To: design team
Subject: kick-off, vacuum and magnet gripper, 40 mm size

Operators of robot cells at laser cutters and press brakes handle plain steel, perforated steel, aluminium and stainless sheet in the same shift. They want one pneumatic gripper that combines a suction cup with a switchable magnet, so that they needn't change heads between jobs. We plan 1,000 a year.

Ratings, with a factor of two on static weight (robot acceleration comes out of that factor):
- 4.5 kg with cup and magnet together, on flat steel from 0.5 mm
- 3.5 kg by vacuum alone
- 1 kg by magnet alone, on the same steel

If air and vacuum fail, the magnet must keep its hold on steel. On command, small steel blanks must drop cleanly. Oiled sheet must not slide sideways; we'll set that figure from tests.

The cup is 40 mm nominal, to land on the clear areas that present cups use. The gripper hangs from one central M8 screw, which enters 10 mm. Mounting face to sheet is 45 mm at most. Neighbouring tools leave a 55 mm circle, air fittings apart. Robots carry many of these, so keep each under 100 g.

Each gripper gets two 4 mm tubes on M5 fittings, and no electric supply. Either tube can carry 2.5 to 6 bar or be vented; one can also be switched to vacuum at -0.7 bar. Halls run from -10 to +35 °C, with oil, scale and grinding dust.

Expect a million picks a year. The operators do their own repairs: whatever wears against the sheet must be changed at the robot within five minutes with hand tools, and the inside should run a year untouched.

We mill, turn, weld, cut sheet and assemble in house. Regular suppliers cover castings, forgings, mouldings, springs, seals, magnets, printing and surface treatment.

**Design reasoning**

## What has to be held, and what has to let go

A factor of two turns the ratings into pull-off forces: 4.5 × 9.81 × 2 = 88 N together, 69 N by vacuum and 20 N by magnet. I design for 90, 70 and 20 N. The magnet must also come off thick plate at the lowest supply, 2.5 bar, while the body and its closure take 6 bar.

## Magnet inside the cup

A magnet beside the cup is simple, but a 40 mm cup and a 16 mm magnet already span 56 mm, over the 55 mm circle, and the two pulls don't share an axis. So the magnet goes inside the cup, on its centre line.

With no electric supply, an electromagnet is out. Permanent magnets that slide towards and away from the sheet need only air. A return spring would either lift them when air fails, and drop the sheet, or need constant pressure to keep them off. I use a double-acting piston without a spring. Down, the magnets hold themselves to steel. Up, about 5 N of seal friction holds a moving mass of 12 g, which weighs 0.12 N.

## Four poles and a 1.2 mm gap

One large pole pair reaches deep, which thin sheet can't use and which makes release harder. Four N45 quadrants, 16 mm across and 4 mm thick, alternate in polarity under a 2 mm steel disc. Their poles are about 8.4 mm apart at mean radius, so 10 mm of stroke cuts the pull by roughly exp(-2π × 10/8.4), to well under 1 %.

Lowered, the magnets stand 1.2 mm off the sheet: 0.4 mm running clearance, a 0.5 mm lid floor and 0.3 mm under the lid's nose. I estimate 27 N on 0.5 mm steel, less some 3 N for the lip's spring.

## Bore, stroke and height

Lifting off thick plate takes about 45 N: 30 N of magnet and the drag of a seal that has stood. A 20 mm bore gives π/4 × 20² × 0.25 = 78 N at 2.5 bar. A 15 mm bore would give 44 N and couldn't hold the magnets.

The lowered piston stands at 4 mm above the relaxed lip. Add 10 mm of stroke, 9.6 mm of piston and 0.4 mm of cushion, and the roof is at 24. One millimetre of metal and a 12 mm core hole for the M8 thread bring the mounting face to 37.

## Two tubes for three jobs

Port T feeds the room above the piston through a 1 mm throttle, which slows it both ways. Port B does the rest: vacuum empties the cup, and a pressure pulse lifts the magnets and blows the sheet off.

B runs down the waist's wall in a 1.8 mm duct to a gallery above the lid. One branch passes a 0.8 mm restrictor into the cup. The other crosses a 0.3 mm gap over a rim to the piston's underside, so the cup's dirty air doesn't cross the cylinder. The restrictor has a fifth of the duct's area, so an open cup costs only about (1/5)², or 4 %, of the lifting pressure.

## Stopping the piston

The piston is turned from bearing-grade PET, which takes epoxy. It runs with 0.1 mm of diametral play in the greased bore, and its skirt enters the lid's 20.05 mm bore in the last half of the stroke. A pilot keeps the two bores within 0.02 mm of centre.

At 6 bar above, vacuum below and the magnets pulling, 188 + 22 + 30 = 240 N stands on the lower stop. That is a flat 95 Shore A TPU ring with 77 mm² of contact, so it sees 3.1 MPa. Landing at an estimated 2 m/s brings ½ × 0.012 × 2² = 24 mJ. The stop must give less than the magnets' 0.4 mm clearance, which calls for a hard grade. At the top, a rubber cushion meets the roof.

## A lid the field passes through

The lid is stainless 316, because ordinary steel would short the magnets. Its 0.5 mm floor spans 16.6 mm; at 6 bar the edge stress is 0.75 × 0.6 × 8.3²/0.5² = 124 MPa, against a yield of about 205 MPa. It screws in by M27 × 0.75, with an O-ring below the thread.

## Cup and facing: the pieces that wear

The cup is 50 Shore A TPU with a lip 0.8 mm thick and a root about 3 mm thick. The lip follows the sheet; the root carries the suction. With a working circle of 36 mm, -0.7 bar gives 1,018 × 0.07 = 71 N.

The lip flexes 1 mm until the sheet rests on a treaded TPU ring around the magnets. Placed under them, it would widen the magnetic gap. It snaps over a dovetail nose and comes off by hand.

A glued cup would be lighter but couldn't be changed in minutes. Two aluminium half rings with M3 × 20 screws clamp its collar instead. They bottom on a housing flange, so the flange sets the squeeze, not the screw torque.

## Making a thousand a year

Housing, clamp ring, piston and lid are round and need true bores, grooves or threads, so they are turned from bar. A cast housing would still need nearly all of that machining. Both ducts are drilled through the open foot, so they run parallel to the axis. The housing is about 42 g in 6061 aluminium; in steel it would be 122 g and break the mass limit alone.

Cup, facing and lower stop come from small two-plate moulds; none of them needs a slide. The backing disc is laser cut, and the cushion and labels are die cut. Magnets, O-rings, screws, nuts and shipping plug are bought.

## Assembly and repair

Disc and magnets are glued into the piston and cure on a gauge ring that sets their height; cushion and seal follow. The piston enters from below. The lid, with its stop ring and seal fitted, screws in with low-strength locking compound. Then come facing, cup, clamp halves, nuts, screws, labels and plug. Cones of 20° lead both O-rings past the edges.

At the robot, two screws free the cup and the facing pulls off. Neither job opens the cylinder. Four slots under the facing take a socket for the yearly overhaul.

## Check against the brief

- **4.5 kg together, 3.5 kg by vacuum, 1 kg by magnet:** estimates of 71 N by vacuum and 24 N by magnet, so about 95 N together, stand against 69, 20 and 88 N. By vacuum and together the margins are under a tenth, too thin to call met on estimates; all three ratings are to be tested on dry and oiled sheet. If the vacuum falls short, the cup's root has to be stiffened to widen the working circle.
- **Hold after air loss:** the magnets stay down and keep their 1 kg rating, to be tested. A full 4.5 kg weighs 44 N, more than the magnets' 24 N, and would fall, so the hold is missed for loads above the magnets' rating. An emergency stop must never pressurise B. Before release, the valve unit needs a vacuum reserve that holds B, even without power, until the sheet is set down. Its volume has to be worked out from the cup's leakage on oiled and scaled sheet and the longest time to set-down, and its valve chosen to keep B on vacuum when power goes. A torn tube would still drop the sheet, so people must be fenced out from under it.
- **Clean release and sideways grip:** to be tested.
- **Cup size:** met, 40 mm.
- **Height:** met, 37 mm against 45.
- **Circle:** met, about 46 mm over the clamp screws against 55.
- **Mass:** met, 80 to 90 g against 100.
- **M8, M5 and two tubes:** met, 10 mm of M8 thread for 10 mm of screw, and an M5 port for each tube.
- **2.5 to 6 bar:** 78 N, or 75 N with the cup open, against 45 N, before tube losses. At the start air may not reach the rim's 77 mm² of contact, which leaves 75 × 237/314 = 57 N. The lid floor has a factor of 1.65 on yield at a steady 6 bar. That leaves out a million pulses a year on its sharp inner corner: fatigue there has to be worked out before release, and the corner rounded if it governs. Switching to be tested.
- **-10 to +35 °C, oil, scale and dust, and a million picks with the inside untouched:** to be tested, above all seal friction in the cold, wear of the stop ring and clogging of the restrictor.
- **Five-minute change:** to be timed.

I accept some weak spots. Vacuum at B draws the piston down with 22 N, so steel can't be held by vacuum alone. The restrictor makes a leaking cup look almost like a sealed one to a vacuum switch on B. Before release, the valve unit therefore needs a flow switch on each gripper's B line: air must flow before the cup lands and all but stop once it seals, or the robot mustn't lift on vacuum. Until then the check for a leaking cup is missed. The switching point has to be worked out from the largest leak at which the cup still holds 69 N, and the buyer has to agree to both additions, since the valve unit isn't part of the gripper. The model doesn't yet have these flow switches or the vacuum reserve. There is no filter; each blow-off has to clear the restrictor. That isn't shown yet and stays open: if dirt builds up, a strainer has to be added ahead of the restrictor, on the cup's side.

design.py (build123d, millimetres) builds the pieces and their assembly, and ends with product, the parts list, where each made piece names the folder of its shop programs. Its other words: bodies: what moves as one, the first standing still; joins: how the copies of a body hold; joints: a tree, each at 0 in the pose drawn; holds_by: the pair that keeps a setting, or hand, or load; loose: taken away before the rest moves; stops: copies that meet at the end of a range; cables: drawn only; order: each copy with the way it comes from, and how far; show: about six seconds of the product at work; stands: false if it is held, hung or bolted down; mounted: what a wall, door or bench holds; part_of: the larger machine; carries: the load of its use; yearly: how many are made in a year; spec: the ratings, loads, sizes and flows of such a product; drives: what moves each axis; tools: tool points with their payload.

FILE: design.py
"""Pneumatic magnet and vacuum gripper, 40 mm class, with a four-pole magnet piston."""
import math

from build123d import *


# Heights named _z run up from the plane of the suction lip.
edge = 0.2
lead_in, collar_lead_in, thread_chamfer = 0.3, 0.5, 0.5
seal_slope = 20  # of the cones that lead the O-rings in

# Work face and stroke. The magnets stand 1.2 off the work and pull about 27 N on 0.5 mm steel, 30 N on thick plate; the lip's spring takes some 3 N of that.
lip_flex = 1
facing_d, facing_t, facing_stretch = 26.4, 1.2, 0.2
tread_w, tread_depth, tread_count = 1.2, 0.4, 12
nose_d, nose_clear, floor_t = 19, 0.3, 0.5
dovetail = 30  # the nose's undercut flank, which holds the facing
stroke = 10
nose_z = lip_flex + nose_clear
floor_z = nose_z + floor_t
lid_z = lip_flex + facing_t
dovetail_slope = math.tan(math.radians(dovetail))
neck_d = nose_d - 2 * (lid_z - nose_z - edge) * dovetail_slope

# Lower stop. At 6 bar with vacuum on, 240 N bear on 77 mm2 of the buffer. It gives 0.1 at most under that, or under the piston's landing at 2 m/s.
buffer_d, buffer_t = 20.7, 1
buffer_groove_d, buffer_groove_w, buffer_seat_t = 20.8, 1.1, 0.8
magnet_clear = 0.4  # over the floor, set by a gauge ring while the glue cures
buffer_z = lid_z + buffer_seat_t

# Piston and magnets. The greased piston runs in the housing's bore and, at the end of its stroke, in the lid's as well.
bore_d = 20
piston_d, piston_h, piston_lead_in = bore_d - 0.1, 9.6, 0.5
magnet_d, magnet_t, poles = 16, 4, 4
glue_line, glue_bed = 0.1, 0.2  # the bed behind the backing disc takes up the stack's tolerances
glue_key_d, glue_key_w = 16.8, 1.5  # a groove in which the epoxy locks
backing_d, backing_t = 15.8, 2
air_flat_af, air_flat_h, air_slot_w, air_slot_depth = 19, 5.2, 1.5, 0.6  # lead air under the lowered piston
piston_seal_id, piston_cord = 17, 1.5
piston_groove_d, piston_groove_w, piston_groove_at = 17.5, 2, 7.4  # squeezes the seal by 16 %
cushion_d, cushion_t, cushion_proud = 12, 1, 0.4
cushion_seat_d = cushion_d + 0.5
magnet_z = floor_z + magnet_clear + stroke
piston_z = buffer_z + buffer_t + stroke
roof_z = piston_z + piston_h + cushion_proud
pocket_d = magnet_d + 2 * glue_line
pocket_depth = magnet_z + magnet_t + backing_t + glue_bed - piston_z

# Bottom lid
lid_thread_d, lid_pitch, lid_thread_l = 27, 0.75, 2.6
lid_flange_t, lid_room_d, well_d = 0.8, bore_d + 0.05, 16.6
pilot_d, pilot_l, pilot_play = 28, 0.7, 0.04  # centres the lid's bore on the housing's
lid_seal_id, lid_cord = 25.5, 1
lid_groove_d, lid_groove_w, lid_groove_at = 25.6, 1.3, 1.4  # squeezes the seal by 20 %
key_slot_w, key_slot_depth, key_slot_r, key_slots = 2.5, 1.4, 12.35, 4  # square-sided, for a four-lug socket once the facing is off
feed_d, feed_r = 1, 11.6  # down the lid's wall from the gallery
restrictor_d, restrictor_z, outlet_r = 0.8, 3.1, 12.6  # from the feed outward into a notch, so that its jet misses the facing
baffle_d, baffle_gap = 21.6, 0.3  # a rim that keeps the cup's air and its chips out of the cylinder
gallery_h, relief_w = 0.8, 1.1
foot_z = lid_z + lid_flange_t
pilot_z = foot_z + pilot_l
lid_groove_z = foot_z + lid_groove_at
lid_thread_z = lid_groove_z + lid_groove_w
lid_top_z = lid_thread_z + lid_thread_l
gallery_z = lid_top_z + gallery_h
relief_z = gallery_z - relief_w
baffle_z = gallery_z - baffle_gap

# Housing
height = 37
head_d, head_z, head_chamfer = 36, 25, 0.5
top_d, bevel, head_round = 25.5, 30, 0.8
waist_d = 27
flange_d, flange_z, flange_t = 32, 11, 1.3
foot_d = 29
bead_groove_d, bead_groove_w = 27.6, 1.1
mouth_d, bore_mouth_d = 27.2, 20.9
mount_d, mount_pitch, mount_sink_d = 8, 1.25, 9.2  # ISO metric M8 to the robot
mount_depth, mount_core_d, mount_core_depth = 10, 6.8, 12
port_d, port_pitch, port_core_d, port_sink_d = 5, 0.8, 4.2, 6  # ISO metric M5 for push-in fittings, which seal in the countersink or by sealant
port_z, port_turn = 29, 53
port_depth, port_core_depth = 5, 7.8
duct_b_d, duct_b_r, duct_b_z = 1.8, 11.75, 27.2  # in the middle of the waist's wall
duct_t_d, duct_t_r, duct_t_z = 2, 7.2, 29.5
throttle_d = 1  # from the bottom of port T into its duct; brakes the piston both ways
drill_point = 118
ducts = [(duct_b_d, duct_b_r, gallery_z, duct_b_z), (duct_t_d, -duct_t_r, roof_z, duct_t_z)]
port_end_r = head_d / 2 - port_core_depth
shoulder_z = height - (head_d - top_d) / 2 * math.tan(math.radians(bevel))
seal_run = 1 / math.tan(math.radians(seal_slope))

# Suction pad. A thick root carries the suction and a thin lip seals: it holds 71 to 76 N at -0.7 bar.
pad_d, rim_h, rim_round = 40, 1.1, 0.3
cone_d, cone_angle = 38.6, 45
collar_d = 31.2
collar_stretch = 0.4  # so that it also seals under the clamp's two gaps
bead_h, pad_round = 1, 0.5
root_z, knee_z, knee_round = 2, 1.5, 1
knee_d = cone_d - 2 * knee_z / math.tan(math.radians(cone_angle))

# Clamp ring
ring_d, ring_top_d, ring_z, ring_top_z = 42, 35.5, 5, 13.5
ring_crown_round, ring_round, ring_chamfer = 3, 0.8, 0.3
ring_bore_d, split_gap = 27.4, 2.5
ring_seat_d, ring_seat_z = 31, 7.7  # squeezes the collar by 23 %
ring_relief_d = 31.8  # room for the collar to bulge
ring_groove_d, ring_groove_w = flange_d, 1.5  # bottoms on the flange, which sets the squeeze
screw_x, screw_z, head_seat_y, nut_seat_y = 17.6, 9, 7.5, 8
counterbore_d = 6
screw_hole_d = 3.2  # ISO 273 fine
nut_pocket_w, nut_pocket_back, nut_pocket_r = 5.7, 3.3, 2
ring_groove_z = flange_z + (flange_t - ring_groove_w) / 2
ring_shoulder_z = ring_top_z - (ring_d - ring_top_d) / 2 * math.tan(math.radians(bevel))

# ISO 4762 M3 x 20 and ISO 4032 M3
screw_d, screw_l, screw_head_d, screw_head_h, key_af, key_depth = 3, 20, 5.5, 3, 2.5, 1.65
key_sink_d, key_sink_angle = 3.2, 120
nut_af, nut_h, nut_face_d, nut_chamfer = 5.5, 2.4, 5.4, 30

# Labels and shipping plug
film_t = 0.15
top_label_d, top_label_hole_d = 24.5, 9.2
type_label_h, type_label_z, type_label_turn = 8, 14, 255
type_label_wrap = 160
plug_flange_d, plug_flange_t, plug_neck_d, plug_wall, plug_out = 8, 0.6, 5.6, 0.6, 7.5
plug_tip_d, plug_l = port_core_d, 11
plug_pull = 12

# Half sections of the round pieces: (radius, height), or (radius, height, fillet).
head_outline = [
    (top_d / 2, height, head_round),
    (head_d / 2, shoulder_z, head_round),
    (head_d / 2, head_z + head_chamfer),
    (head_d / 2 - head_chamfer, head_z),
]
waist_outline = [
    (waist_d / 2, head_z),
    (waist_d / 2, flange_z + flange_t),
    (flange_d / 2 - lead_in, flange_z + flange_t),
    (flange_d / 2, flange_z + flange_t - lead_in),
]
foot_outline = [
    (flange_d / 2, flange_z + lead_in),
    (flange_d / 2 - lead_in, flange_z),
    (foot_d / 2, flange_z),
    (foot_d / 2, foot_z),
]
mouth_outline = [
    (pilot_d / 2 + edge, foot_z),
    (pilot_d / 2, foot_z + edge),
    (pilot_d / 2, pilot_z),
    (mouth_d / 2, pilot_z + (pilot_d - mouth_d) / 2 * seal_run),
    (mouth_d / 2, lid_thread_z),
]
bore_outline = [
    (bore_mouth_d / 2, gallery_z),
    (bore_d / 2, gallery_z + (bore_mouth_d - bore_d) / 2 * seal_run),
    (bore_d / 2, roof_z),
]
piston_outline = [
    (piston_d / 2 - edge, 0),
    (piston_d / 2, piston_lead_in),
    (piston_d / 2, piston_h - lead_in),
    (piston_d / 2 - lead_in, piston_h),
]
pocket_outline = [
    (pocket_d / 2 + edge, 0),
    (pocket_d / 2, lead_in),
    (pocket_d / 2, pocket_depth),
]
lid_outside = [
    (baffle_d / 2, baffle_z),
    (baffle_d / 2, lid_top_z),
    (lid_thread_d / 2 - thread_chamfer, lid_top_z),
    (lid_thread_d / 2, lid_top_z - thread_chamfer),
    (lid_thread_d / 2, lid_groove_z + edge),
    ((pilot_d - pilot_play) / 2, pilot_z),
    ((pilot_d - pilot_play) / 2, foot_z),
    (foot_d / 2, foot_z),
]
lid_underside = [
    (foot_d / 2, lid_z + lead_in),
    (foot_d / 2 - lead_in, lid_z),
    (neck_d / 2, lid_z),
    (nose_d / 2, nose_z + edge),
    (nose_d / 2 - edge, nose_z),
]
lid_inside = [
    (lid_room_d / 2 + lead_in, baffle_z),
    (lid_room_d / 2, baffle_z - lead_in * seal_run),
    (lid_room_d / 2, buffer_z),
    (well_d / 2, buffer_z),
    (well_d / 2, floor_z),
]
facing_r = (neck_d - facing_stretch) / 2
facing_outline = [
    (facing_r + facing_t * dovetail_slope, 0),
    (facing_d / 2, 0),
    (facing_d / 2, facing_t),
    (facing_r, facing_t),
]
ring_outline = [
    (ring_top_d / 2, ring_top_z, ring_crown_round),
    (ring_d / 2, ring_shoulder_z, ring_round),
    (ring_d / 2, ring_z + ring_chamfer),
    (ring_d / 2 - ring_chamfer, ring_z),
]
ring_inside = [
    (ring_relief_d / 2 + ring_chamfer, ring_z),
    (ring_relief_d / 2, ring_z + ring_chamfer),
    (ring_relief_d / 2, ring_seat_z - collar_lead_in),
    (ring_seat_d / 2, ring_seat_z),
    (ring_seat_d / 2, ring_groove_z + ring_groove_w),
    (ring_bore_d / 2, ring_groove_z + ring_groove_w),
    (ring_bore_d / 2, ring_top_z - edge),
    (ring_bore_d / 2 + edge, ring_top_z),
]
cone_top_z = rim_h + (cone_d - collar_d) / 2 * math.tan(math.radians(cone_angle))
pad_outside = [
    (pad_d / 2, 0, rim_round),
    (pad_d / 2, rim_h, rim_round),
    (cone_d / 2, rim_h),
    (collar_d / 2, cone_top_z),
    (collar_d / 2, flange_z - lead_in),
    (collar_d / 2 - lead_in, flange_z),
]
bead_r, collar_r = (bead_groove_d - collar_stretch) / 2, (foot_d - collar_stretch) / 2
pad_inside = [
    (bead_r + collar_lead_in, flange_z),
    (bead_r, flange_z - collar_lead_in),
    (bead_r, flange_z - bead_h),
    (collar_r, flange_z - bead_h),
    (collar_r, root_z, pad_round),
    (knee_d / 2, knee_z, knee_round),
    (cone_d / 2, 0, pad_round),
]

LOW = (Align.CENTER, Align.CENTER, Align.MIN)


def half_section(corners):
    """A closed outline in the XZ plane, rounded where a corner has a fillet."""
    with BuildSketch(Plane.XZ) as section:
        with BuildLine():
            Polyline(*[corner[:2] for corner in corners], close=True)
        make_face()
        for r, z, *radius in corners:
            if radius:
                fillet(section.vertices().sort_by_distance((r, z, 0))[0], radius[0])
    return section.sketch


def band(inner_d, outer_d, z, width):
    """The section of a groove."""
    return half_section([(inner_d / 2, z), (outer_d / 2, z), (outer_d / 2, z + width), (inner_d / 2, z + width)])


def point_length(d):
    return d / 2 / math.tan(math.radians(drill_point / 2))


def drilling(plane, d, depth):
    """A drilled hole with its point, running along the plane's normal."""
    with BuildPart() as hole:
        Cylinder(d / 2, depth, align=LOW)
        with Locations((0, 0, depth)):
            Cone(d / 2, 0, point_length(d), align=LOW)
    return plane * hole.part


def make_housing():
    """Head, waist and air cylinder in one; port B looks along +X and port T along -X."""
    lid_seat = [(lid_thread_d / 2, lid_thread_z), (lid_thread_d / 2, gallery_z)]
    with BuildPart() as housing:
        revolve(half_section([(0, height), *head_outline, *waist_outline, *foot_outline, *mouth_outline, *lid_seat, *bore_outline, (0, roof_z)]), Axis.Z)
        # Groove for the pad's bead, and the thread relief that is the air gallery
        revolve(band(bead_groove_d, flange_d, flange_z - bead_groove_w, bead_groove_w), Axis.Z, mode=Mode.SUBTRACT)
        revolve(band(bore_d, mouth_d, relief_z, relief_w), Axis.Z, mode=Mode.SUBTRACT)
        # Blind mounting thread
        with Locations((0, 0, height)):
            CounterSinkHole(mount_d / 2, mount_sink_d / 2, mount_depth, 90)
            Hole(mount_core_d / 2, mount_core_depth)
        # Air ports
        for side in (1, -1):
            mouth = (side * head_d / 2, 0, port_z)
            with Locations(Plane(mouth, z_dir=(side, 0, 0))):
                CounterSinkHole(port_d / 2, port_sink_d / 2, port_depth, 90)
            add(drilling(Plane(mouth, z_dir=(-side, 0, 0)), port_core_d, port_core_depth), mode=Mode.SUBTRACT)
        # B runs down the wall to the gallery; T passes its throttle and opens in the roof
        for duct_d, x, start_z, end_z in ducts:
            add(drilling(Plane((x, 0, start_z)), duct_d, end_z - start_z), mode=Mode.SUBTRACT)
        add(drilling(Plane((-port_end_r, 0, port_z), z_dir=(1, 0, 0)), throttle_d, port_end_r - duct_t_r), mode=Mode.SUBTRACT)
    return housing.part


def clamp_half(side):
    """The half of the turned ring that lies toward side * Y, with its two screw holes."""
    with BuildPart() as half:
        revolve(half_section(ring_outline + ring_inside), Axis.Z)
        revolve(band(ring_bore_d, ring_groove_d, ring_groove_z, ring_groove_w), Axis.Z, mode=Mode.SUBTRACT)
        split(bisect_by=Plane((0, side * split_gap / 2, 0), z_dir=(0, side, 0)))
        with BuildSketch(Plane.XZ):
            with Locations((-screw_x, screw_z), (screw_x, screw_z)):
                Circle(screw_hole_d / 2)
        extrude(amount=ring_d / 2, both=True, mode=Mode.SUBTRACT)
    return half.part


def make_screw_half():
    with BuildPart() as half:
        add(clamp_half(-1))
        with BuildSketch(Plane.XZ.offset(head_seat_y)):
            with Locations((-screw_x, screw_z), (screw_x, screw_z)):
                Circle(counterbore_d / 2)
        extrude(amount=ring_d / 2, mode=Mode.SUBTRACT)
    return half.part


def make_nut_half():
    """Its open pockets hold the nuts by their flats."""
    with BuildPart() as half:
        add(clamp_half(1))
        with BuildSketch(Plane.XZ.offset(-nut_seat_y)):
            with Locations((-ring_d / 2, screw_z), (ring_d / 2, screw_z)):
                RectangleRounded(2 * (ring_d / 2 - screw_x + nut_pocket_back), nut_pocket_w, nut_pocket_r)
        extrude(amount=-ring_d / 2, mode=Mode.SUBTRACT)
    return half.part


def make_suction_pad():
    """Drawn as moulded: the foot stretches the collar and the clamp squeezes it."""
    with BuildPart() as pad:
        revolve(half_section(pad_outside + pad_inside), Axis.Z)
    return pad.part


def make_lid():
    """Non-magnetic screw lid. It guides and stops the piston, and the magnets work through the thin floor of its nose."""
    with BuildPart() as lid:
        revolve(half_section([*lid_outside, *lid_underside, (0, nose_z), (0, floor_z), *reversed(lid_inside)]), Axis.Z)
        revolve(band(lid_groove_d, foot_d, lid_groove_z, lid_groove_w), Axis.Z, mode=Mode.SUBTRACT)
        revolve(band(well_d, buffer_groove_d, buffer_z, buffer_groove_w), Axis.Z, mode=Mode.SUBTRACT)
        with BuildSketch(Plane.XY.offset(lid_z)):
            with PolarLocations(foot_d / 2, key_slots, 180 / key_slots):
                SlotCenterToCenter(foot_d - 2 * key_slot_r, key_slot_w)
            with Locations((foot_d / 2, 0)):
                SlotOverall(foot_d - 2 * outlet_r, key_slot_w)
        extrude(amount=key_slot_depth, mode=Mode.SUBTRACT)
        # The cup's own air way
        add(drilling(Plane((feed_r, 0, lid_top_z), z_dir=(0, 0, -1)), feed_d, lid_top_z - restrictor_z), mode=Mode.SUBTRACT)
        add(drilling(Plane((foot_d / 2, 0, restrictor_z), z_dir=(-1, 0, 0)), restrictor_d, foot_d / 2 - feed_r - edge), mode=Mode.SUBTRACT)
    return lid.part


def make_facing():
    """Anti-slip ring, drawn as moulded. It is stretched over the lid's dovetail nose and changed by hand; its channels let the vacuum under the nose."""
    with BuildPart() as facing:
        revolve(half_section(facing_outline), Axis.Z)
        with PolarLocations(facing_d / 2, tread_count):
            Box(facing_d - neck_d, tread_w, tread_depth, align=LOW, mode=Mode.SUBTRACT)
    return facing.part


def make_piston():
    """A cup of bearing plastic, open downward, for the backing disc and the magnets. Its rim lands on the buffer."""
    with BuildPart() as piston:
        revolve(half_section([*piston_outline, (0, piston_h), (0, pocket_depth), *reversed(pocket_outline)]), Axis.Z)
        revolve(band(magnet_d, glue_key_d, pocket_depth - glue_key_w, glue_key_w), Axis.Z, mode=Mode.SUBTRACT)
        revolve(band(piston_groove_d, bore_d, piston_groove_at - piston_groove_w / 2, piston_groove_w), Axis.Z, mode=Mode.SUBTRACT)
        with Locations((0, 0, piston_h)):
            Hole(cushion_seat_d / 2, cushion_t - cushion_proud)
        # Air runs down two flats and in through the slot
        with PolarLocations(air_flat_af / 2, 2):
            Box(bore_d - air_flat_af, bore_d, air_flat_h, align=(Align.MIN, Align.CENTER, Align.MIN), mode=Mode.SUBTRACT)
        Box(bore_d, air_slot_w, air_slot_depth, align=LOW, mode=Mode.SUBTRACT)
    return piston.part


def make_buffer():
    """Lower stop: a flat ring of hard polyurethane, sprung into the groove over the lid's seat."""
    with BuildPart() as buffer:
        revolve(band(well_d, buffer_d, 0, buffer_t), Axis.Z)
    return buffer.part


def make_backing_disc():
    with BuildPart() as disc:
        Cylinder(backing_d / 2, backing_t, align=LOW)
    return disc.part


def make_magnet():
    """One quadrant, symmetric about X, so that every second one is laid in upside down."""
    with BuildPart() as magnet:
        with BuildSketch():
            Circle(magnet_d / 2)
            with Locations((glue_line, 0)):
                Rectangle(magnet_d, magnet_d, rotation=-180 / poles, align=Align.MIN, mode=Mode.INTERSECT)
        extrude(amount=magnet_t / 2, both=True)
        chamfer(magnet.edges().filter_by(Plane.XY), edge)
    return magnet.part


def make_cushion():
    with BuildPart() as cushion:
        Cylinder(cushion_d / 2, cushion_t, align=LOW)
    return cushion.part


def o_ring(inner_d, cord):
    with BuildPart() as ring:
        Torus((inner_d + cord) / 2, cord / 2)
    return ring.part


def make_piston_seal():
    return o_ring(piston_seal_id, piston_cord)


def make_lid_seal():
    return o_ring(lid_seal_id, lid_cord)


def make_screw():
    with BuildPart() as screw:
        Cylinder(screw_head_d / 2, screw_head_h, align=LOW)
        fillet(screw.edges().sort_by(Axis.Z)[-1], lead_in)
        with BuildSketch():
            Circle(screw_d / 2)
        extrude(amount=-screw_l)
        chamfer(screw.edges().sort_by(Axis.Z)[0], lead_in)
        with BuildSketch(Plane.XY.offset(screw_head_h)):
            RegularPolygon(key_af / 2, 6, major_radius=False)
        extrude(amount=-key_depth, mode=Mode.SUBTRACT)
        with Locations((0, 0, screw_head_h)):
            CounterSinkHole(key_af / 2 - edge, key_sink_d / 2, key_depth, key_sink_angle)
    return screw.part


def make_nut():
    reach = nut_h / 2 / math.tan(math.radians(nut_chamfer))
    with BuildPart() as nut:
        with BuildSketch():
            RegularPolygon(nut_af / 2, 6, major_radius=False)
        extrude(amount=nut_h)
        revolve(half_section([
            (screw_d / 2, 0), (nut_face_d / 2, 0), (nut_face_d / 2 + reach, nut_h / 2), (nut_face_d / 2, nut_h), (screw_d / 2, nut_h),
        ]), Axis.Z, mode=Mode.INTERSECT)
    return nut.part


def make_top_label():
    with BuildPart() as label:
        with BuildSketch():
            Circle(top_label_d / 2)
            Circle(top_label_hole_d / 2, mode=Mode.SUBTRACT)
        extrude(amount=film_t)
    return label.part


def make_type_label():
    with BuildPart() as label:
        revolve(band(waist_d, waist_d + 2 * film_t, 0, type_label_h), Axis.Z, type_label_wrap)
    return label.part


def make_plug():
    """Hollow taper plug that wedges on the thread's crests; its flange is at z = 0 and its tip points to -z."""
    with BuildPart() as plug:
        revolve(half_section([
            (0, -plug_l), (plug_tip_d / 2, -plug_l, lead_in), (plug_neck_d / 2, -plug_flange_t, lead_in),
            (plug_flange_d / 2, -plug_flange_t, edge), (plug_flange_d / 2, 0, edge),
            (plug_neck_d / 2 - plug_wall, 0, edge), (plug_tip_d / 2 - plug_wall, plug_wall - plug_l), (0, plug_wall - plug_l),
        ]), Axis.Z)
    return plug.part


def on_ports(r, z):
    """A point in the plane of the ports, r toward B."""
    return [r * math.cos(math.radians(port_turn)), r * math.sin(math.radians(port_turn)), z]


if __name__ == "__main__":
    turned = Rot(0, 0, port_turn)
    raised = Pos(0, 0, piston_z)
    magnet, screw, nut = make_magnet(), make_screw(), make_nut()
    assembly = Compound(children=[
        turned * make_housing(),  # Housing-1
        turned * raised * make_piston(),  # Piston-1
        Pos(0, 0, buffer_z) * make_buffer(),  # Buffer-1
        Pos(0, 0, magnet_z + magnet_t) * make_backing_disc(),  # Backing disc-1
        *[Pos(0, 0, magnet_z + magnet_t / 2) * Rot(0, 0, 360 / poles * k) * Rot(180 * k, 0, 0) * magnet for k in range(poles)],  # Magnet
        raised * Pos(0, 0, piston_groove_at) * make_piston_seal(),  # Piston seal-1
        Pos(0, 0, roof_z - cushion_t) * make_cushion(),  # Cushion-1
        turned * make_lid(),  # Lid-1
        turned * Pos(0, 0, lip_flex) * make_facing(),  # Facing-1
        Pos(0, 0, lid_groove_z + lid_groove_w / 2) * make_lid_seal(),  # Lid seal-1
        Location() * make_suction_pad(),  # Suction pad-1
        Location() * make_screw_half(),  # Screw half-1
        Location() * make_nut_half(),  # Nut half-1
        *[Pos(x, -head_seat_y, screw_z) * Rot(90, 0, 0) * screw for x in (-screw_x, screw_x)],  # Screw
        *[Pos(x, nut_seat_y, screw_z) * Rot(-90, 0, 0) * nut for x in (-screw_x, screw_x)],  # Nut
        Pos(0, 0, height) * make_top_label(),  # Top label-1
        Pos(0, 0, type_label_z) * Rot(0, 0, type_label_turn) * make_type_label(),  # Type label-1
        turned * Pos(head_d / 2 + plug_out, 0, port_z) * Rot(0, 90, 0) * make_plug(),  # Plug-1
    ])

switch_bar, most_bar = 2.5, 6
newtons_a_bar = math.pi / 4 * bore_d ** 2 / 10
label_middle = math.radians(type_label_turn + type_label_wrap / 2)
RED = "#9c141c anodised aluminium"
product = {
    "name": "Pneumatic magnet and vacuum gripper, 40 mm",
    "yearly": 1000,
    "pieces": {
        "Housing": {"folder": "housing", "material": "aluminium 6061-T6", "finish": RED, "threads": [
            {"male": False, "d": lid_thread_d, "pitch": lid_pitch, "from": [0, 0, lid_thread_z], "to": [0, 0, relief_z]},
            {"male": False, "d": mount_d, "pitch": mount_pitch, "from": [0, 0, height], "to": [0, 0, height - mount_depth]},
            *[{"male": False, "d": port_d, "pitch": port_pitch, "from": [side * head_d / 2, 0, port_z], "to": [side * (head_d / 2 - port_depth), 0, port_z]} for side in (1, -1)]]},
        "Piston": {"folder": "piston", "material": "PET", "finish": "white plastic"},  # PET-P bearing rod, which takes epoxy
        "Buffer": {"folder": "buffer", "material": "TPU", "finish": "black rubber"},  # 95 Shore A
        "Backing disc": {"folder": "backing_disc", "material": "steel DC01", "finish": "zinc steel"},
        "Magnet": {"bought": "neodymium quadrant magnet N45, R8 x 4, axially magnetised", "material": "neodymium", "finish": "nickel", "grams": 1.45},
        "Piston seal": {"bought": "ORING 17x1.5", "material": "rubber NBR"},
        "Cushion": {"folder": "cushion", "material": "rubber NBR", "finish": "black rubber"},
        "Lid": {"folder": "lid", "material": "stainless steel 316", "finish": "stainless steel", "threads": [
            {"male": True, "d": lid_thread_d, "pitch": lid_pitch, "from": [0, 0, lid_top_z], "to": [0, 0, lid_thread_z]}]},
        "Facing": {"folder": "facing", "material": "TPU", "finish": "black rubber"},  # 80 Shore A
        "Lid seal": {"bought": "ORING 25.5x1", "material": "rubber NBR"},
        "Suction pad": {"folder": "suction_pad", "material": "TPU", "finish": "black rubber"},  # 50 Shore A
        "Screw half": {"folder": "screw_half", "material": "aluminium 6061-T6", "finish": RED},
        "Nut half": {"folder": "nut_half", "material": "aluminium 6061-T6", "finish": RED},
        "Screw": {"bought": "ISO4762 M3x20", "finish": "stainless steel"},
        "Nut": {"bought": "ISO4032 M3", "finish": "stainless steel"},
        "Top label": {"folder": "top_label", "material": "PET", "finish": "#e6b412 plastic"},
        "Type label": {"folder": "type_label", "material": "PET", "finish": "#e6b412 plastic"},
        "Plug": {"bought": "taper protection plug for M5 ports", "material": "LDPE", "finish": "#e01c14 plastic", "grams": 0.1},
    },
    "bodies": {
        "housing": ["Housing-1"],
        "piston": ["Piston-1", "Backing disc-1", *[f"Magnet-{k + 1}" for k in range(poles)], "Piston seal-1", "Cushion-1"],
        "plug": ["Plug-1"],
    },
    "joins": [
        ["Backing disc-1", "Piston-1", "glue"],
        *[[f"Magnet-{k + 1}", "Backing disc-1", "glue"] for k in range(poles)],
        ["Buffer-1", "Lid-1", "snap"],
        ["Cushion-1", "Piston-1", "glue"],
        ["Lid-1", "Housing-1", "glue"],  # low-strength thread locker, 3 N m
        ["Screw-1", "Nut-1", "glue"],  # low-strength thread locker, 0.3 N m
        ["Screw-2", "Nut-2", "glue"],
        ["Facing-1", "Lid-1", "snap"],
        ["Screw half-1", "Suction pad-1", "clamp"],
        ["Nut half-1", "Suction pad-1", "clamp"],
        ["Top label-1", "Housing-1", "glue"],
        ["Type label-1", "Housing-1", "glue"],
    ],
    # The lip also flexes by lip_flex on the work; it is a soft piece and has no joint
    "joints": [
        {"name": "magnet", "type": "slide", "on": "housing", "moves": "piston", "at": [0, 0, piston_z], "axis": [0, 0, -1], "range": [0, stroke],
         "holds_by": ["Piston seal-1", "Housing-1"]},
        {"name": "plug", "type": "slide", "on": "housing", "moves": "plug", "at": on_ports(head_d / 2, port_z), "axis": on_ports(1, 0), "range": [0, plug_pull], "loose": True},  # it sticks on the thread's crests, which aren't drawn
    ],
    "stops": [
        {"joint": "magnet", "at": 0, "between": ["Cushion-1", "Housing-1"]},
        {"joint": "magnet", "at": stroke, "between": ["Piston-1", "Buffer-1"]},
    ],
    "drives": [{"joint": "magnet", "by": ["Housing-1", "Piston-1"], "rated": int(switch_bar * newtons_a_bar), "peak": int(most_bar * newtons_a_bar), "speed": 400}],  # the speed under vacuum alone
    "tools": [{"on": "Facing-1", "at": [0, 0, lip_flex], "payload_kg": 4.5}],  # half of 90 N, held by cup and magnets together; the piston doesn't lift it
    # With the same factor of two it carries 3.5 kg by vacuum alone, and 1 kg by the magnets alone, as after a loss of air.
    # Supply: air only, from a separate valve unit; the gripper has no cable, board or sensor.
    # Port T, up to 6 bar: throttle, duct, roof of the cylinder; drives the magnets down to the lid.
    # Port B, -0.7 bar: wall duct and gallery; from there one branch through feed and restrictor to the cup, and one over the baffle to the room under the piston.
    # A pulse of 2.5 bar or more lifts the magnets and blows the sheet off.
    # Without air the piston stays where it is: its seal's friction is some forty times its weight.
    "cables": [],
    "order": [
        {"group": "piston", "steps": [
            {"put": ["Piston-1"]},
            {"put": ["Backing disc-1"], "from": [0, 0, -1], "travel": 10},  # disc and magnets cure together on a gauge ring
            *[{"put": [f"Magnet-{k + 1}"], "from": [0, 0, -1], "travel": 10} for k in range(poles)],
            {"put": ["Cushion-1"], "from": [0, 0, 1], "travel": 5},
            {"put": ["Piston seal-1"], "from": [0, 0, 1], "travel": 6},  # greased and stretched over the crown
        ]},
        {"group": "lid", "steps": [
            {"put": ["Lid-1"]},
            {"put": ["Buffer-1"], "from": [0, 0, 1], "travel": 10},  # bent to pass the bore
            {"put": ["Lid seal-1"], "from": [0, 0, 1], "travel": 6},  # greased and stretched over the thread
        ]},
        {"put": ["Housing-1"]},
        {"put": ["@piston"], "from": [0, 0, -1], "travel": 25},
        {"put": ["@lid"], "from": [0, 0, -1], "travel": 10},  # screwed in until its flange seats
        {"put": ["Facing-1"], "from": [0, 0, -1], "travel": 5},
        {"put": ["Suction pad-1"], "from": [0, 0, -1], "travel": 15},  # stretched over the foot
        {"put": ["Nut half-1"], "from": [0, 1, 0], "travel": 25},
        {"put": ["Screw half-1"], "from": [0, -1, 0], "travel": 25},
        {"put": ["Nut-1", "Nut-2"], "from": [0, 1, 0], "travel": 15},
        {"put": ["Screw-1", "Screw-2"], "from": [0, -1, 0], "travel": 30},
        {"put": ["Top label-1"], "from": [0, 0, 1], "travel": 5},
        {"put": ["Type label-1"], "from": [math.cos(label_middle), math.sin(label_middle), 0], "travel": 25},  # wrapped on from the flat
        {"put": ["Plug-1"], "from": on_ports(1, 0), "travel": plug_pull},
    ],
    "carries": [{"on": ["Lid-1"], "newtons": 90}],  # 20 N pull on the magnets and 70 N spread over the cup
    "stands": False,
    "mounted": ["Housing-1"],
    "part_of": "sheet-handling robot",
    "spec": {
        "size": [ring_d, None, height],
        "grams": 80,
        "mates": [["Housing-1", "M8"], ["Housing-1", "M5"]],
        "work": [{"drive": "magnet", "by": "fluid", "out": "magnet", "travel": stroke, "newtons": 45, "rated": int(switch_bar * newtons_a_bar)}],  # lifting the magnets off thick plate, with the drag of a seal that has stood
        "loads": [{"in": "Housing-1", "bar": most_bar}, {"in": "Lid-1", "bar": most_bar}],
        "flows": [
            {"of": "air", "bar": most_bar, "in": on_ports(head_d / 2 - port_depth, port_z), "out": on_ports(outlet_r - edge, restrictor_z), "open": {"magnet": stroke}, "bore": restrictor_d},
            {"of": "air", "bar": most_bar, "in": on_ports(1 - head_d / 2, port_z), "out": on_ports(-duct_t_r, roof_z), "bore": throttle_d},  # ends in the closed room above the piston
        ],
    },
    "show": [
        {"move": {"plug": plug_pull}, "seconds": 1},
        {"move": {"magnet": stroke}, "seconds": 1.2},
        {"move": {"magnet": 0}, "seconds": 1.2},
        {"move": {"magnet": stroke}, "seconds": 1.2},
        {"move": {"magnet": 0}, "seconds": 1.2},
    ],
}
